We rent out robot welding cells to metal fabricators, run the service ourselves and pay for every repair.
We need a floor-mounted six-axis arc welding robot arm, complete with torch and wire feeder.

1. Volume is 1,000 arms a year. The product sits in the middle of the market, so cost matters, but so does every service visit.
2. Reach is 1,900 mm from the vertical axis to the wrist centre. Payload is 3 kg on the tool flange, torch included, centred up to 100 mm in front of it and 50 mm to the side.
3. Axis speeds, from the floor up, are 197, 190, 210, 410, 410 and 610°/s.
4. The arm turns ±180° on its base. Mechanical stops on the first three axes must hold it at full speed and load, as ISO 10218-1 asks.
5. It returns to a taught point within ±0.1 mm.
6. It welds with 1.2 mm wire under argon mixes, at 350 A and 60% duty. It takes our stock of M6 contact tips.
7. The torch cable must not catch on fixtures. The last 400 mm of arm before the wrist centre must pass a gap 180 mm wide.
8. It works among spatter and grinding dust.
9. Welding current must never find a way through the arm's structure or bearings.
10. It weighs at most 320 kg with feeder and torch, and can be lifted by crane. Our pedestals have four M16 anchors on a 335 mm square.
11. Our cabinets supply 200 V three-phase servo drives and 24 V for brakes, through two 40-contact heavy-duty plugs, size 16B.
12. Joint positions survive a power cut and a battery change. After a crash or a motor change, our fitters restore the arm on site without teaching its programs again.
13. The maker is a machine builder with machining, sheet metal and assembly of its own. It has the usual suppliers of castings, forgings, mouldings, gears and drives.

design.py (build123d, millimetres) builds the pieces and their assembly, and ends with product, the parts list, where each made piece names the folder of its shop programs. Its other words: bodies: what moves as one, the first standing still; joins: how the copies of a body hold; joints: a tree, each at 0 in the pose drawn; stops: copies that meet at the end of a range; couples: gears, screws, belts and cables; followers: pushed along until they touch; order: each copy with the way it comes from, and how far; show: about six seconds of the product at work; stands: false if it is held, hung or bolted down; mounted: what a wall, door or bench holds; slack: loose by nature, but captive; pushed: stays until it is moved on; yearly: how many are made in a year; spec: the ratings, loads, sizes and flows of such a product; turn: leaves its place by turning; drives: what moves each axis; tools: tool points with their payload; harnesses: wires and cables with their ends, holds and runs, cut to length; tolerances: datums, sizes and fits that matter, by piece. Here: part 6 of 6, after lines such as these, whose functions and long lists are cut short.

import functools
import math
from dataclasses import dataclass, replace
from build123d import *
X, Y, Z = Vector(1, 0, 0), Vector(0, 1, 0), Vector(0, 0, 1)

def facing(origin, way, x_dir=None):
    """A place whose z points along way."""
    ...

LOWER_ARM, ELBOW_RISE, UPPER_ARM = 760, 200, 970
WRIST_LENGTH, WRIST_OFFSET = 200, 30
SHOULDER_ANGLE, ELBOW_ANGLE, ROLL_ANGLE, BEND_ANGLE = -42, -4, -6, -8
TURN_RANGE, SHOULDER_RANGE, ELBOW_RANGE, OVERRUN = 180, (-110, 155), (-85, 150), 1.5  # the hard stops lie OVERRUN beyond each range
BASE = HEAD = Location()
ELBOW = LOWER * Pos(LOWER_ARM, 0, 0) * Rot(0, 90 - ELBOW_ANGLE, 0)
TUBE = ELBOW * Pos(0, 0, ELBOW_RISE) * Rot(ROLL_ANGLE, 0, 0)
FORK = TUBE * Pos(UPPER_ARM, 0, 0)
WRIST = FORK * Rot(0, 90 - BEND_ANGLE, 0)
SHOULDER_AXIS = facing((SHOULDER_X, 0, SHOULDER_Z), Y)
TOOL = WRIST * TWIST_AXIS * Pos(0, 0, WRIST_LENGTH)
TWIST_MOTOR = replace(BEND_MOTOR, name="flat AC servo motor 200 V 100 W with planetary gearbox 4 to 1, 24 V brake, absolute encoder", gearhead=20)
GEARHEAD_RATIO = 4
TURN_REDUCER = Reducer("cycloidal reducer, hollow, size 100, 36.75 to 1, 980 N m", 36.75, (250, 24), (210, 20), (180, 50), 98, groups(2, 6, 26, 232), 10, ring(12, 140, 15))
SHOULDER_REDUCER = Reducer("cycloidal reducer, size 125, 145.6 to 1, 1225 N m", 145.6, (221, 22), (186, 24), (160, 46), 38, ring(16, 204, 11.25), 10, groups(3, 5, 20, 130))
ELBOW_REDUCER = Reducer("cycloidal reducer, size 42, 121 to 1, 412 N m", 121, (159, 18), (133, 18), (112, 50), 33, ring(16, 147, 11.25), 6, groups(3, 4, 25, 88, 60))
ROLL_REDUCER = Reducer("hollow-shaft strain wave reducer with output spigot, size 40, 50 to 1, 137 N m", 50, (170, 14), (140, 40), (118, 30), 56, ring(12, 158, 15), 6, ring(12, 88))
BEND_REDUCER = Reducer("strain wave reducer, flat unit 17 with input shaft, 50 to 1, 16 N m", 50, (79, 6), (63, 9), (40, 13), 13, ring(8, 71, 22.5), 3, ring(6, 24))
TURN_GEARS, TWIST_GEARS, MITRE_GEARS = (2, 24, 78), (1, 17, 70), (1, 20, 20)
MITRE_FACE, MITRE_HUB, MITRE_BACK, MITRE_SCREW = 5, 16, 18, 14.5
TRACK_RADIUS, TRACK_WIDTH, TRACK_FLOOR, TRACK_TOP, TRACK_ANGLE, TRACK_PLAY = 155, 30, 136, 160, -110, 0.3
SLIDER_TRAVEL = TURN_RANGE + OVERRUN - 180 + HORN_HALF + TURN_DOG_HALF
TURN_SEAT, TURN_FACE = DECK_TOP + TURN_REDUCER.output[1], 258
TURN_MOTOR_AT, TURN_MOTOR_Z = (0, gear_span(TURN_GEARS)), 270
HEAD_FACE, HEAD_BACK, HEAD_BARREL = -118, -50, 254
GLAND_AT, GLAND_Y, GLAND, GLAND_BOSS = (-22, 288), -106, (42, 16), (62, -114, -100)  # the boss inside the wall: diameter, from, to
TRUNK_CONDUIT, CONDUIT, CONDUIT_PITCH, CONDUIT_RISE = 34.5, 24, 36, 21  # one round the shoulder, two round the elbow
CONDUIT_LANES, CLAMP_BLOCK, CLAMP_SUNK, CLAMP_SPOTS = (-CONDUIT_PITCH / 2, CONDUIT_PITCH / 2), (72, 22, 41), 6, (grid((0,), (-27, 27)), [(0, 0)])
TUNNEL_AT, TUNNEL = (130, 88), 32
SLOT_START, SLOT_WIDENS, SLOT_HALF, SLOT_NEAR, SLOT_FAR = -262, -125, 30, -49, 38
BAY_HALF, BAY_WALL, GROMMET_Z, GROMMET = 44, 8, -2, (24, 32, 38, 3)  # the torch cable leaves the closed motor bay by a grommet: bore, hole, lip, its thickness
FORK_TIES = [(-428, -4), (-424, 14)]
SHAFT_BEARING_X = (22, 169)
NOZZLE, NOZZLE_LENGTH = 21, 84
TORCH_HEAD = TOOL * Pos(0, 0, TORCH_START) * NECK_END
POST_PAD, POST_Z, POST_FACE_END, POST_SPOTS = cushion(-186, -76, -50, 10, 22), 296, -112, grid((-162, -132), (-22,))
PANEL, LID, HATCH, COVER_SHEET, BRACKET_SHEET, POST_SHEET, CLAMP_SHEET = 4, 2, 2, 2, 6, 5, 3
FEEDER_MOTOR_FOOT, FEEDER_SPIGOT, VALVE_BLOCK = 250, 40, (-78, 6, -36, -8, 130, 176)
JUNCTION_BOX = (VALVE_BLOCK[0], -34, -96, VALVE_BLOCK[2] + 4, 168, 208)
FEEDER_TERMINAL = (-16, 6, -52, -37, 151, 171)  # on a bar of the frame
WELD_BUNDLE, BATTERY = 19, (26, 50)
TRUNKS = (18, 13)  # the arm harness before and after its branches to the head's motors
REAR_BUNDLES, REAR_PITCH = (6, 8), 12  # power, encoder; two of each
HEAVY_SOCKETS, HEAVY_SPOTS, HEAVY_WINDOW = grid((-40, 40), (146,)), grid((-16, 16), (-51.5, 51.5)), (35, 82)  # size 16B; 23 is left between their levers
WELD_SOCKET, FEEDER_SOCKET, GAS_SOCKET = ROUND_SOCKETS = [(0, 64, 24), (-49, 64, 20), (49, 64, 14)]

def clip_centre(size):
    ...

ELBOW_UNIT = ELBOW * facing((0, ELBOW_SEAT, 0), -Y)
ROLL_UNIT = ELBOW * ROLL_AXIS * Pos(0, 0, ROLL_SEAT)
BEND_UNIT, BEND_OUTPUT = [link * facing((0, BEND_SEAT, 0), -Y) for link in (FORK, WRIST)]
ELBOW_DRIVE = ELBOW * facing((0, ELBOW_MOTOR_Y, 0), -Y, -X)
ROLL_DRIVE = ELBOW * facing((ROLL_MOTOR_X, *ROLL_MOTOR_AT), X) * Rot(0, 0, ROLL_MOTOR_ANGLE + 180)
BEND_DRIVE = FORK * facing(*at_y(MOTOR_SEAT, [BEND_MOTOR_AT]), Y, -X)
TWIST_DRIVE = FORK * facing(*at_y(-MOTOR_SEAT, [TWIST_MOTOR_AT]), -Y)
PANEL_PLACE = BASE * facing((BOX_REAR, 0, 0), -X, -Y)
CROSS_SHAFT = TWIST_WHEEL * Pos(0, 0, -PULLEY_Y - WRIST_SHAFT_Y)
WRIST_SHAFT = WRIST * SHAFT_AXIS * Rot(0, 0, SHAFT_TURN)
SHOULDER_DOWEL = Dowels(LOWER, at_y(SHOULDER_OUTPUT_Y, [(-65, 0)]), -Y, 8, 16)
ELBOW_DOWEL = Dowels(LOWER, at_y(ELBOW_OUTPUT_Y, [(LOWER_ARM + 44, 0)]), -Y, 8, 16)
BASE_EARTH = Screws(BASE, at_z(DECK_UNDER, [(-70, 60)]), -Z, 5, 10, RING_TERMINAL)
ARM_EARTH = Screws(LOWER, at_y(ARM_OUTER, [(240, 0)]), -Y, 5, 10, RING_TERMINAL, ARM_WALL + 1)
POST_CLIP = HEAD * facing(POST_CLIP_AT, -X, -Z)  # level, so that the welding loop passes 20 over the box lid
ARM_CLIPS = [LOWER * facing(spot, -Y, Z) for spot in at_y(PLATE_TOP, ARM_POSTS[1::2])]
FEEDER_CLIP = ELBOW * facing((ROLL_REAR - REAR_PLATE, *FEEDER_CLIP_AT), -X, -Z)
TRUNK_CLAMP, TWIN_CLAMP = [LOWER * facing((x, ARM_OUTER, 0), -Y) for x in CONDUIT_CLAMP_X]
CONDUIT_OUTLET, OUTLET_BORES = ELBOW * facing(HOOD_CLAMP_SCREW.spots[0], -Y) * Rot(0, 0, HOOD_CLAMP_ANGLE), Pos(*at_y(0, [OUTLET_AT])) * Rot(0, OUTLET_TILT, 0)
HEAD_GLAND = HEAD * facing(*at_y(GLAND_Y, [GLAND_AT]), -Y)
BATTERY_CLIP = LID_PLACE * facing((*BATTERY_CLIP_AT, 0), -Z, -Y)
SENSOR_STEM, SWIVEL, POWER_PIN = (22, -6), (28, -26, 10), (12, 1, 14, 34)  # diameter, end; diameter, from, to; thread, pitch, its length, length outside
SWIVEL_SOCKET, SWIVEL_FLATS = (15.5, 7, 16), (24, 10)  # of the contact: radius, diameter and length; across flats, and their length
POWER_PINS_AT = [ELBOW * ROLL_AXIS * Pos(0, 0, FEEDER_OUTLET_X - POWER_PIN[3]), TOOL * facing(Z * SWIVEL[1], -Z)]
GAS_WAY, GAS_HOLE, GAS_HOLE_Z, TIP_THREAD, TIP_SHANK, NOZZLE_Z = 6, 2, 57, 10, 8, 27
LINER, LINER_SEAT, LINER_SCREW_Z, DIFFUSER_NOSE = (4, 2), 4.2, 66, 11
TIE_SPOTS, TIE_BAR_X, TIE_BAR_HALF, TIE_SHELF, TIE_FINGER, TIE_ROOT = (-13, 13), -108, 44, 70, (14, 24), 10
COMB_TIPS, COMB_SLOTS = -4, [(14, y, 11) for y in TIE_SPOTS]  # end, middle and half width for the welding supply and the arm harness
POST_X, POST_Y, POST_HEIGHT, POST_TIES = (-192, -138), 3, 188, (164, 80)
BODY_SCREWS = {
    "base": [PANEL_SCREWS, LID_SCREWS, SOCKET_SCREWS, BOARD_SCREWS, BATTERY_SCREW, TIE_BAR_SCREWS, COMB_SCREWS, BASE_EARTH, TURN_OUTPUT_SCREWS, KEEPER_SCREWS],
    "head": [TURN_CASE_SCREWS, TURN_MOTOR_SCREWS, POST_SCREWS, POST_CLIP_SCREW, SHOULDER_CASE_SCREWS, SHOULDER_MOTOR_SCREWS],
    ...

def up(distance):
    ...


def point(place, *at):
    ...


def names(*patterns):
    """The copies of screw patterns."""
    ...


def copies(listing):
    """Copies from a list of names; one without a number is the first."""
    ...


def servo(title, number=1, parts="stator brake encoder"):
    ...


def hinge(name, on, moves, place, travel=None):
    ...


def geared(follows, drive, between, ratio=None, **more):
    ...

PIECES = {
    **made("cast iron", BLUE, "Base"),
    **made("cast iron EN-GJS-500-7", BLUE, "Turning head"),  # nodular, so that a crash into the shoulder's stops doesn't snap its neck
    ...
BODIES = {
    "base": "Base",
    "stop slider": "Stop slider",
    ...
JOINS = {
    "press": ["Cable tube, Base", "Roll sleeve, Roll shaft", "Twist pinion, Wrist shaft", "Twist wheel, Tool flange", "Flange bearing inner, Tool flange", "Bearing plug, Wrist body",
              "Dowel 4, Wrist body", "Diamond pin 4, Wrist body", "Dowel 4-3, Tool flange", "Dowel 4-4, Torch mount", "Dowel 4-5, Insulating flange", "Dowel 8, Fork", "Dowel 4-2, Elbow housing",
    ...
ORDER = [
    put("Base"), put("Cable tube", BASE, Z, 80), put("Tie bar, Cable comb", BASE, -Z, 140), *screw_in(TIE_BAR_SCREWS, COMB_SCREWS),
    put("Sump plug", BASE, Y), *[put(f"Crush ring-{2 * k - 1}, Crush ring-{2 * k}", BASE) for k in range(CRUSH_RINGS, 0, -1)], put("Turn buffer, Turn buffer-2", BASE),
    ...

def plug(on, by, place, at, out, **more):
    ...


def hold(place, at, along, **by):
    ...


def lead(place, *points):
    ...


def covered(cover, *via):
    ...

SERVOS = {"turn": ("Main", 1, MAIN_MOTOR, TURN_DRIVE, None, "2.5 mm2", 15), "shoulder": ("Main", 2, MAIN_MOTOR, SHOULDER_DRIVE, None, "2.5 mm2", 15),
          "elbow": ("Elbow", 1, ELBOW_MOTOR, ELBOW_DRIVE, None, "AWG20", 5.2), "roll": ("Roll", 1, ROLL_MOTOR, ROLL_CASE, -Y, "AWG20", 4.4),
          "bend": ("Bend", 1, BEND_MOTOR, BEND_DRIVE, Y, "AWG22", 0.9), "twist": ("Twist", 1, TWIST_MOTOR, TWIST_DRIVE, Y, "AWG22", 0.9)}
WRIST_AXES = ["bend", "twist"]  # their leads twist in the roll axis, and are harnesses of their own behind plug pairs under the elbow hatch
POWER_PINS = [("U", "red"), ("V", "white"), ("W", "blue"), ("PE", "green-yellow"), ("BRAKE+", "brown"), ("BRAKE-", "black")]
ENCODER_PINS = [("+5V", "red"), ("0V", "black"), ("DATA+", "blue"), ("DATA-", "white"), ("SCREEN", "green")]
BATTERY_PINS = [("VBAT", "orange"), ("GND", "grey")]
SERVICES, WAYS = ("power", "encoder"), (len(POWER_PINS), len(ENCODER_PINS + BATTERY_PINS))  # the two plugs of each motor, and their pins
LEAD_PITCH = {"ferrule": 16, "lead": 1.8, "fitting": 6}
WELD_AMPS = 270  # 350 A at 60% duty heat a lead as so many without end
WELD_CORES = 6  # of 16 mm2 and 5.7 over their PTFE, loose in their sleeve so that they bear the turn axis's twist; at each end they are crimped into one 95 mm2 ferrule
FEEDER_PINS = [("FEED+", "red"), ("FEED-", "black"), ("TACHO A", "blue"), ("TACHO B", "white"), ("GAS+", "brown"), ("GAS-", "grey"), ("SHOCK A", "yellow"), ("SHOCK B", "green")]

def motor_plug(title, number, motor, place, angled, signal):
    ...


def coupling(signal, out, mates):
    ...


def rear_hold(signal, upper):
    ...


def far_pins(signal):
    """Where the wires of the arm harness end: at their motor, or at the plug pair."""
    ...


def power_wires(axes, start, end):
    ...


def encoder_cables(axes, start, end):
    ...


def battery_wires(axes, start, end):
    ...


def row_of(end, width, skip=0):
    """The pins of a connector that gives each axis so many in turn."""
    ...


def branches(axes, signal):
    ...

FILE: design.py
def arm_harness():
    """Power leads and screened encoder cables: one trunk from the base to the lower arm, then side by side. The conduits are split ones, closed round them once they are laid."""
    axes, ends = [axis for axis in SERVOS if axis not in WRIST_AXES], {"board": {"board": "Battery board-1", "ref": "J3"}}
    holds = {"base": hold(BASE, (TIE_BAR_X + 22, TIE_SPOTS[1], TIE_SHELF - TRUNKS[0] / 2), X, tie="Tie bar-1"),
             **{tie: hold(HEAD, (sum(POST_X) / 2, POST_Y + 2 * POST_SHEET + trunk / 2, POST_Z + 2 * POST_SHEET + z), Z, tie="Cable post-1") for tie, trunk, z in zip(("post top", "post foot"), TRUNKS, POST_TIES)},
             "head": hold(HEAD_GLAND, Z * GLAND[1] / 2, Z, by="Conduit gland-1"), "arm foot": hold(TRUNK_CLAMP, Z * CONDUIT_RISE, X, by="Trunk clamp-1")}
    runs = [covered(cover, start, length, *lead(place, *points), end) for start, end, cover, length, place, *points in TRUNK_RUNS]
    for signal, (service, side) in enumerate(zip(SERVICES, (-1, 1))):
        ends[f"{service} in"] = plug("Connector panel-1", "heavy-duty 40", PANEL_PLACE, (*HEAVY_SOCKETS[signal], PANEL - 18), -Z, drawn=f"Controller socket-{signal + 1}", amps=16, keyed="by coding pins")
        ends[f"wrist {service}"] = coupling(signal, -Y, f"Wrist {service}.wrist {service}")
        ends.update({f"{axis} {service}": motor_plug(*SERVOS[axis][:5], signal) for axis in axes})
        top, hood, flank, rear = [f"{place} {service}" for place in ("arm top", "hood", "flank", "rear")]
        holds.update({top: hold(TWIN_CLAMP, (0, CONDUIT_LANES[signal], CONDUIT_RISE), X, by="Conduit clamp-1"),
                      hood: hold(CONDUIT_OUTLET * OUTLET_BORES, Y * CONDUIT_LANES[signal], X, by="Conduit outlet-1"),
                      flank: hold(ELBOW, (TUNNEL_AT[0] - 4 + 8 * side, -78, TUNNEL_AT[1]), Y), rear: rear_hold(signal, False)})
        free = {end: pair[signal] for end, pair in FREE_LENGTHS.items()}
        runs += [covered("tape", f"{service} in", free["base"], *lead(BASE, (-262, -34 * side, 124), (-228, 6 - 22 * side, 92), (-180, TIE_SPOTS[1] - 9 * side, 72)), "base"),
                 covered("tape", "arm foot", free["arm top"], top),
                 covered("conduit 18", top, free["hood"], *lead(ELBOW, *ELBOW_LOOPS[signal]), hood),
                 covered("tape", hood, free["flank"], *lead(ELBOW, (108, -122, 160 + 18 * side), (128 + 6 * side, -128, 140 + 12 * side), (130 + 8 * side, -130, 110), (130 + 8 * side, -106, TUNNEL_AT[1])), flank),
                 covered("tape", flank, free["wrist"], f"wrist {service}"),
                 covered("sleeve", flank, free["rear"], *lead(ELBOW, (108 + 8 * side, -10, 90), (84 + 4 * side, 48 + 6 * side, 89)), rear), *branches(axes, signal)]
    return {"name": "Arm", "after": "@panel", "ends": ends, "holds": holds, "runs": runs, "cables": encoder_cables(SERVOS, row_of("encoder in", len(ENCODER_PINS)), far_pins(True)),
            "wires": power_wires(SERVOS, row_of("power in", len(POWER_PINS)), far_pins(False)) + battery_wires(SERVOS, row_of("board", len(BATTERY_PINS), len(ENCODER_PINS)), far_pins(True))}


def wrist_harness(signal):
    side, service, (x, z) = 1 if signal else -1, SERVICES[signal], FORK_TIES[signal]
    ends = {f"wrist {service}": coupling(signal, Y, f"Arm.wrist {service}"), **{f"{axis} {service}": motor_plug(*SERVOS[axis][:5], signal) for axis in WRIST_AXES}}
    holds = {"rear": rear_hold(signal, True), "fork": hold(FORK, (x, BAY_HALF - REAR_BUNDLES[signal] / 2 - 0.5, z), X, tie="Fork-1", after="Fork-1")}  # threaded early, drawn tight from outside once the leads are in
    runs = [covered("sleeve", f"wrist {service}", FREE_LENGTHS["gland"][signal], *lead(ELBOW, (100 + 16 * side, 54 + 6 * side, 78), (70 + 4 * side, 56 + 6 * side, 97)), "rear"),
            covered("sleeve", "rear", FREE_LENGTHS["fork"][signal], *lead(ELBOW, (-24, 54 + 6 * side, 116), (-42, 34 + 6 * side, 160), (-14, 14, 194 + 5 * side), (60, 11, 200 + 5 * side), (150, 11, 200 + 5 * side)),
                    *lead(TUBE, (300, 34, 12 * side), (470, 18, 5 * side)), *lead(FORK, (-468, 19, 6 * side)), "fork")]
    far_pin, at_motor = far_pins(signal), lambda axis, pin: f"{axis} {service}.{pin}"
    leads = {"cables": encoder_cables(WRIST_AXES, far_pin, at_motor), "wires": battery_wires(WRIST_AXES, far_pin, at_motor)} if signal else {"wires": power_wires(WRIST_AXES, far_pin, at_motor)}
    return {"name": f"Wrist {service}", "after": "@upper arm", "ends": ends, "holds": holds, "runs": runs + branches(WRIST_AXES, signal), **leads}


COUPLINGS = [(81, 0, 58), (130, 0, 72)]  # each lies against a wall of the room under the elbow hatch
# Axis: where its branch leaves, and the ways of the power lead and the encoder lead
BRANCHES = {"turn": ("post top", HEAD, [(-180, 40, 430), (-186, 80, 398)], [(-174, 30, 438), (-194, 56, 426), (-186, 88, 430), (-150, 101, 432)]),
            "shoulder": ("post top", HEAD, [(-150, 36, 438), (-110, 58, 458), (-50, 72, 500)], [(-154, 40, 436), (-116, 74, 452), (-60, 100, 482), (10, 112, 503)]),
            "elbow": ("rear {}", ELBOW, [(-60, 52, 88), (-130, 62, 56), (-146, 66, 18)], [(-40, 72, 88), (-104, 90, 60), (-120, 96, 22)]),
            "roll": ("rear {}", ELBOW, [(-30, 62, 100), (-62, 70, 170), (-64, 46, 240)], [(-30, 76, 100), (-76, 76, 170), (-83, 44, 232)]),
            "bend": ("fork", FORK, [(-385, 26, -12), (-352, -12, -16), (-326, -30, -12)], [(-385, 20, 20), (-345, -24, 12), (-304, -30, -12)]),
            "twist": ("fork", FORK, [(-394, 39, -10)], [(-402, 39, -2)])}
RISERS = [(end - half, y) for end, y, half in COMB_SLOTS]
# From, to, cover, free length, and the way
TRUNK_RUNS = [("base", "post top", "sleeve", 700, BASE, (-24, TIE_SPOTS[1], 76), *[(*RISERS[1], z) for z in (112, 280)], (-4, 26, 440), (-85, 26, 545), (-155, 22, 505)),
              ("post top", "post foot", "sleeve", 85, HEAD),
              ("post foot", "head", "sleeve", 300, HEAD, (-152, 30, 342), (-100, 30, 322), (-52, 4, 304), (-26, -60, 290)),
              ("head", "arm foot", "conduit 26", 505, HEAD, (0, -186, 296), (62, -236, 346), (108, -266, 432), (114, -256, 502), (92, -226, 553)),
              # A service loop lies in the box, so that the lid lifts 120 with the board plugged in
              ("board", "base", "tape", 410, BASE, (-264, -56, 172), (-284, -72, 140), (-268, -74, 104), (-240, -72, 130), (-236, -62, 160), (-232, -56, 120), (-215, -40, 88), (-170, -14, 82))]
ELBOW_LOOPS = [(-32, -228, -129), (-42, -240, -12), (-2, -230, 68), (44, -190, 115)], [(-61, -211, -127), (-66, -216, -6), (-26, -216, 88), (28, -188, 144)]
# The free length up to each hold or plug: power, encoder
FREE_LENGTHS = {"base": (255, 260), "arm top": (367, 367), "hood": (484, 496), "flank": (147, 197), "wrist": (87, 74), "rear": (190, 210), "gland": (115, 155), "fork": (750, 765),
                "turn": (160, 205), "shoulder": (235, 295), "elbow": (255, 235), "roll": (310, 315), "bend": (180, 205), "twist": (85, 80)}

ARM_HARNESS = arm_harness()


def earth_lead(name, pin, screw, size, *run):
    ARM_HARNESS["ends"][name] = plug(*names(screw), "ring M5", screw.link, screw.spots[0], -X, row=screw.way)
    ARM_HARNESS["runs"].append([*run, name])
    ARM_HARNESS["wires"].append(["PE", f"power in.{pin}", f"{name}.1", f"{size} flex green-yellow"])


earth_lead("base earth", 37, BASE_EARTH, "2.5 mm2", "base", 150, *lead(BASE, (-125, 28, 72), (-142, 46, 92), (-114, 60, 110)))
earth_lead("arm earth", 38, ARM_EARTH, "AWG20", "arm foot", 82)

BATTERY_LEAD = {"name": "Battery lead", "after": "Nut M5-1",
                "ends": {"cell": plug("Battery-1", "lead", BATTERY_CLIP, Vector(clip_centre(BATTERY[0])) + (0, -18, BATTERY[0] / 2), Z, row=Y), "board": {"board": "Battery board-1", "ref": "J1"}},
                "runs": [covered("twisted", "cell", 85, "board")],
                "wires": [["CELL_A", "cell.1", "board.1", "AWG24 red", 0.001], ["GND", "cell.2", "board.2", "AWG24 black", 0.001]]}

# It is laid before the panel goes on, and has the slack to be screwed into the welding socket with the panel held 70 off the box
WELDING_SUPPLY = {
    "name": "Welding supply", "after": "@upper arm",
    "ends": {**{name: plug(on, by, PANEL_PLACE, (*socket[:2], PANEL - 18), -Z, row=X, pitch=LEAD_PITCH[by]) for name, on, by, socket in
                (("current in", "Welding socket-1", "ferrule", WELD_SOCKET), ("control in", "Feeder socket-1", "lead", FEEDER_SOCKET), ("gas in", "Gas union-1", "fitting", GAS_SOCKET))},
             **{name: plug("Feeder valve-1", by, ELBOW, (x, VALVE_BLOCK[2], z), -Y, row=X, pitch=LEAD_PITCH[by], after="@feeder") for name, by, x, z in (("control", "lead", -12, 144), ("gas", "fitting", 1, 144))},
             "current": plug("Feeder frame-1", "ferrule", ELBOW, (sum(FEEDER_TERMINAL[:2]) / 2, FEEDER_TERMINAL[2], sum(FEEDER_TERMINAL[4:]) / 2), -Y, row=X, after="@feeder")},
    "holds": {"base": hold(BASE, (TIE_BAR_X + 22, TIE_SPOTS[0], TIE_SHELF - WELD_BUNDLE / 2), X, tie="Tie bar-1"),
              **{name: hold(clip, clip_centre(WELD_BUNDLE), Y, by=f"Cable clip-{k + 1}") for k, (name, clip) in enumerate(zip(("head", "arm foot", "arm top", "elbow"), (POST_CLIP, *ARM_CLIPS, FEEDER_CLIP)))}},
    "runs": [covered("sleeve", "current in", 295, *lead(BASE, (-250, 6, 52), (-205, 58, 40), (-160, 40, 42)), "base"),
             covered("sleeve", "control in", 305, *lead(BASE, (-262, 62, 76), (-215, 60, 70), (-175, 80, 62), (-145, 30, 58)), "base"),
             ["gas in", 305, *lead(BASE, (-250, -52, 50), (-205, -62, 36), (-160, -60, 36), (-135, -16, 50)), "base"],
             covered("sleeve", "base", 700, *lead(BASE, (-32, TIE_SPOTS[0], 72), *[(*RISERS[0], z) for z in (112, 140, 280)], (-12, 6, 395), (-76, 0, 445), (-165, -24, 405), (-214, -46, 335)), "head"),
             covered("sleeve", "head", 695, *lead(HEAD, (-214, -155, 300), (-182, -222, 280), (-124, -276, 280), (-58, -296, 328), (-6, -280, 430), (0, -254, 548)), "arm foot"),
             covered("sleeve", "arm foot", 244, "arm top"),
             covered("grey sleeve", "arm top", 548, *lead(ELBOW, (-70, -236, -138), (-85, -232, -8), (-48, -210, 94), (-4, -166, 148)), "elbow"),
             ["elbow", 43, "current"], ["elbow", 67, "control"], ["elbow", 65, "gas"]],
    "wires": [["WELD", "current in.1", "current.1", "16 mm2 PTFE flex black", WELD_AMPS / WELD_CORES]] * WELD_CORES
             + [[net, f"control in.{pin}", f"control.{pin}", f"AWG20 PTFE flex {colour}", 3.8 if pin <= 2 else 0.2] for pin, (net, colour) in enumerate(FEEDER_PINS, 1)],
    "cables": [{"kind": "PU hose 6x4", "d": 6, "from": "gas in", "to": "gas"}]}

# The liner lies in the gas tube, and round that the copper braid; the shock sensor's two cores run with them, and break out at both ends to plugs of their own.
# It is threaded while the feeder is still off, and drawn out of the torch mount: its fitting is tightened against the swivel's flats in the open, and then goes in with the sensor.
TORCH_CABLE = {
    "name": "Torch cable", "after": "@insulating flange",
    "ends": {**{name: plug(f"Power pin-{k + 1}", "fitting", place, Z * POWER_PIN[3], Z) for k, (name, place) in enumerate(zip(("feeder", "torch"), POWER_PINS_AT))},
             "junction": plug("Feeder valve-1", "M5 3", ELBOW, (JUNCTION_BOX[1], -42, ELBOW_RISE), X),
             "contact": plug("Sensor swivel-1", "M5 3", TOOL, (0, SWIVEL_SOCKET[0], SWIVEL[1]), -Z)},
    "holds": {"rear": hold(TUBE, (-10, -5, 0), X), "front": hold(TOOL, (0, 0, -85), Z)},
    "runs": [["feeder", 61, "rear"], ["junction", 50, "rear"], ["front", 25, "torch"], ["front", 42, "contact"],
             ["rear", 1105, *lead(TUBE, (20, -7, 0), (150, -7, 0), (480, -6, 0)), *lead(FORK, (SLOT_START, 0, GROMMET_Z), (-160, 0, 30), (-70, 4, 22)), *lead(WRIST, (70, 0, WRIST_OFFSET - 6)), "front"]],
    "wires": [[net, f"junction.{pin}", f"contact.{pin}", f"AWG26 PTFE flex {colour}", 0.2] for pin, (net, colour) in enumerate(FEEDER_PINS[-2:], 1)],
    "cables": [{"kind": "black torsion-rated MIG power hose, concentric, 350 A at 60%, with liner", "d": 18, "from": "feeder", "to": "torch", "amps": WELD_AMPS}]}

product = {
    "name": "Six-axis arc welding robot, 1,900 mm reach",
    "yearly": 1000,
    "pieces": PIECES,
    "bodies": {body: copies(listing) + names(*BODY_SCREWS.get(body, [])) for body, listing in BODIES.items()},
    "joins": [[*copies(pair), kind] for kind, pairs in JOINS.items() for pair in pairs],
    "joints": [
        hinge("turn", "base", "head", HEAD * up(TURN_SEAT), [-TURN_RANGE, TURN_RANGE]),
        hinge("shoulder", "head", "lower arm", HEAD * SHOULDER_AXIS * up(HEAD_FACE), [limit - SHOULDER_ANGLE for limit in SHOULDER_RANGE]),
        hinge("elbow", "lower arm", "elbow", ELBOW_UNIT, [limit - ELBOW_ANGLE for limit in ELBOW_RANGE]),
        hinge("roll", "elbow", "upper arm", ROLL_UNIT, [-150 - ROLL_ANGLE, 150 - ROLL_ANGLE]),
        hinge("bend", "upper arm", "wrist", FORK * facing((0, 0, 0), -Y), [-45 - BEND_ANGLE, 180 - BEND_ANGLE]),
        hinge("twist", "wrist", "flange", TOOL * up(-22), [-200, 200]),
        hinge("turn sun", "head", "turn sun", HEAD * up(TURN_SEAT)),
        hinge("turn rotor", "head", "turn rotor", HEAD * Pos(*TURN_MOTOR_AT, TURN_MOTOR_Z)),
        hinge("shoulder rotor", "head", "shoulder rotor", HEAD * SHOULDER_AXIS * up(HEAD_BACK)),
        hinge("elbow rotor", "elbow", "elbow rotor", ELBOW_DRIVE),
        hinge("roll input", "elbow", "roll input", ROLL_UNIT),
        hinge("roll rotor", "elbow", "roll rotor", ROLL_DRIVE),
        hinge("bend input", "upper arm", "bend input", BEND_UNIT),
        hinge("bend rotor", "upper arm", "bend rotor", BEND_DRIVE * Rot(180, 0, 0)),
        hinge("wrist shaft", "wrist", "wrist shaft", WRIST_SHAFT * up(SHAFT_BEARING_X[0])),
        hinge("cross shaft", "wrist", "cross shaft", CROSS_SHAFT * up(MITRE_BACK)),  # it runs in the trunnion, on the bend axis; its angle is counted from the wrist
        hinge("twist carrier", "upper arm", "twist carrier", TWIST_DRIVE),
        hinge("twist rotor", "upper arm", "twist rotor", TWIST_DRIVE * up(-TWIST_MOTOR.gearhead)),
        hinge("stop slider", "base", "stop slider", BASE * up((TRACK_FLOOR + TRACK_TOP) / 2), [-SLIDER_TRAVEL, SLIDER_TRAVEL]),
        {**hinge("swivel", "flange", "swivel", TOOL), "slack": True},  # it stays with the cable while the flange turns
    ],
    "followers": [{"joint": "stop slider", "between": copies("Stop slider, Turning head"), "pushed": True}],
    "stops": [{"joint": "stop slider", "at": side * SLIDER_TRAVEL, "between": copies(f"Stop slider, Turn buffer-{k}")} for k, side in ((1, -1), (2, 1))],
    "couples": [
        geared("turn sun", "turn", "Turn reducer sun, Turn reducer carrier", -TURN_REDUCER.ratio, unit=True),
        geared("turn rotor", "turn sun", "Turn pinion, Turn wheel", -TURN_GEARS[2] / TURN_GEARS[1]),
        geared("shoulder rotor", "shoulder", "Shoulder input gear, Shoulder reducer carrier", SHOULDER_REDUCER.ratio, unit=True),
        geared("elbow rotor", "elbow", "Elbow input gear, Elbow reducer carrier", -ELBOW_REDUCER.ratio, unit=True),
        geared("roll input", "roll", "Roll wave generator, Roll reducer output", -ROLL_REDUCER.ratio, unit=True),
        geared("roll rotor", "roll input", "Roll motor pulley, Roll pulley", belt="Roll belt-1"),
        geared("bend input", "bend", "Bend wave generator, Bend reducer output", -BEND_REDUCER.ratio, unit=True),
        geared("bend rotor", "bend input", "Wrist motor pulley, Bend pulley", belt="Bend belt-1"),
        geared("wrist shaft", "twist", "Twist pinion, Twist wheel", -TWIST_GEARS[2] / TWIST_GEARS[1]),
        geared("cross shaft", "wrist shaft", "Mitre gear, Mitre gear-2", -1),
        geared("twist carrier", "cross shaft", "Wrist motor pulley-2, Twist pulley", belt="Twist belt-1"),  # the motor also makes up for the bend angle
        geared("twist rotor", "twist carrier", "Twist motor rotor, Twist gearhead carrier", GEARHEAD_RATIO, unit=True),
    ],
    # Motor torque x ratio x efficiency (0.8 cycloidal and gears, 0.7 strain wave), within the ratings of reducers, belts and mitre gears.
    # Roll: 33 N m and the 1.4 N m that the sealed hollow unit drags ask 1.37 of the motor's 2.39 N m; at full speed, 5,125 rpm, that is 737 of its 750 W.
    "drives": [{"joint": joint, "by": copies(servo(title, number, "stator rotor")), "rated": rated, "peak": peak, "speed": speed, "brake": True, **({"with": "bend"} if joint == "twist" else {})}
               for joint, title, number, rated, peak, speed in (("turn", "Main", 1, 790, 2200, 197), ("shoulder", "Main", 2, 965, 2700, 190), ("elbow", "Elbow", 1, 275, 820, 210),
                                                                ("roll", "Roll", 1, 33, 99, 410), ("bend", "Bend", 1, 16, 34, 410), ("twist", "Twist", 1, 6, 12, 610))],
    "tools": [{"on": "Tool flange-1", "at": list(TOOL.position), "payload_kg": 3}],
    # Rails, from the controller cabinet, which holds their breaker and fuses, unless another source is named:
    #   200 V three-phase from six servo drivers, by the Arm and Wrist power harnesses; rated (peak) amps: turn and shoulder 15 (42), elbow 5.2 (16), roll 4.4 (4.4), bend 0.9 (1.8), twist 0.45 (0.85).
    #   Each driver's current limit is set to that peak, so that a snagged torch puts about the peak torque above, and no more, into reducers, keys and gears.
    #   Earth goes by the same harness to each motor's frame, and so to the link that it is screwed to, and to the earth screws of base and lower arm.
    #   24 V, 0.4 A from each of six brake outputs, by the same harnesses. The two-channel stop circuit in the cabinet drops drivers and brakes.
    #   5 V, 0.06 A and a serial pair from each driver to its encoder, in a screen that is earthed at both, by the Arm and Wrist encoder harnesses; 3.6 V, 0.2 mA from the cell by the battery board and the same harness.
    #   12 to 44 V, 350 A at 60% from the welding source, by Welding supply and Torch cable; it returns by the work lead.
    #   24 V from the weld interface to the feeder motor (3.8 A) and gas valve (0.2 A), with the tacho and the shock sensor's closed contact as inputs, by Welding supply;
    #   the contact's loop goes on through the feeder's junction box, the Torch cable and the swivel.
    "harnesses": [ARM_HARNESS, wrist_harness(False), wrist_harness(True), BATTERY_LEAD, WELDING_SUPPLY, TORCH_CABLE],
    "order": ORDER,
    # The jig for the lower arm's two pin holes sits in its pilots.
    "tolerances": {"Lower arm": {"features": [{"at": list(dowel.spots[0] + dowel.way * dowel.depth / 2), "size": "H7", "position": 0.1} for dowel in (SHOULDER_DOWEL, ELBOW_DOWEL)]}},
    "show": [{"move": {"turn": -40, "shoulder": 36, "elbow": -14, "roll": 40, "bend": 10, "twist": -70}, "seconds": 1.4},
             {"move": {"turn": -37, "shoulder": 48, "elbow": -20, "roll": 44, "bend": 15, "twist": -70}, "seconds": 0.6},
             {"move": {"turn": -21, "shoulder": 46, "elbow": -21, "roll": 46, "bend": 27, "twist": -50}, "seconds": 1, "steady": True},
             {"move": {"turn": -6, "shoulder": 51, "elbow": -15, "roll": 45, "bend": 38, "twist": -30}, "seconds": 1, "steady": True},
             {"move": {"turn": 7, "shoulder": 62, "elbow": -2, "roll": 40, "bend": 43, "twist": -10}, "seconds": 1, "steady": True},
             {"move": {"turn": 12, "shoulder": 48, "elbow": 10, "roll": 10, "bend": 50, "twist": 90}, "seconds": 0.8},
             {"move": {"turn": 0, "shoulder": 0, "elbow": 0, "roll": 0, "bend": 0, "twist": 0}, "seconds": 1.2}],
    "stands": False,
    "mounted": ["Base-1"],
    "spec": {"grams": 289000,
             "flows": [{"of": "argon", "bar": 0.5, "in": point(TOOL, (GAS_WAY + LINER[0]) / 4, 0, SWIVEL[1] - POWER_PIN[3] + 3), "out": point(TORCH_HEAD, 5.5, 0, NOZZLE_Z + NOZZLE_LENGTH - 3)}]},
}
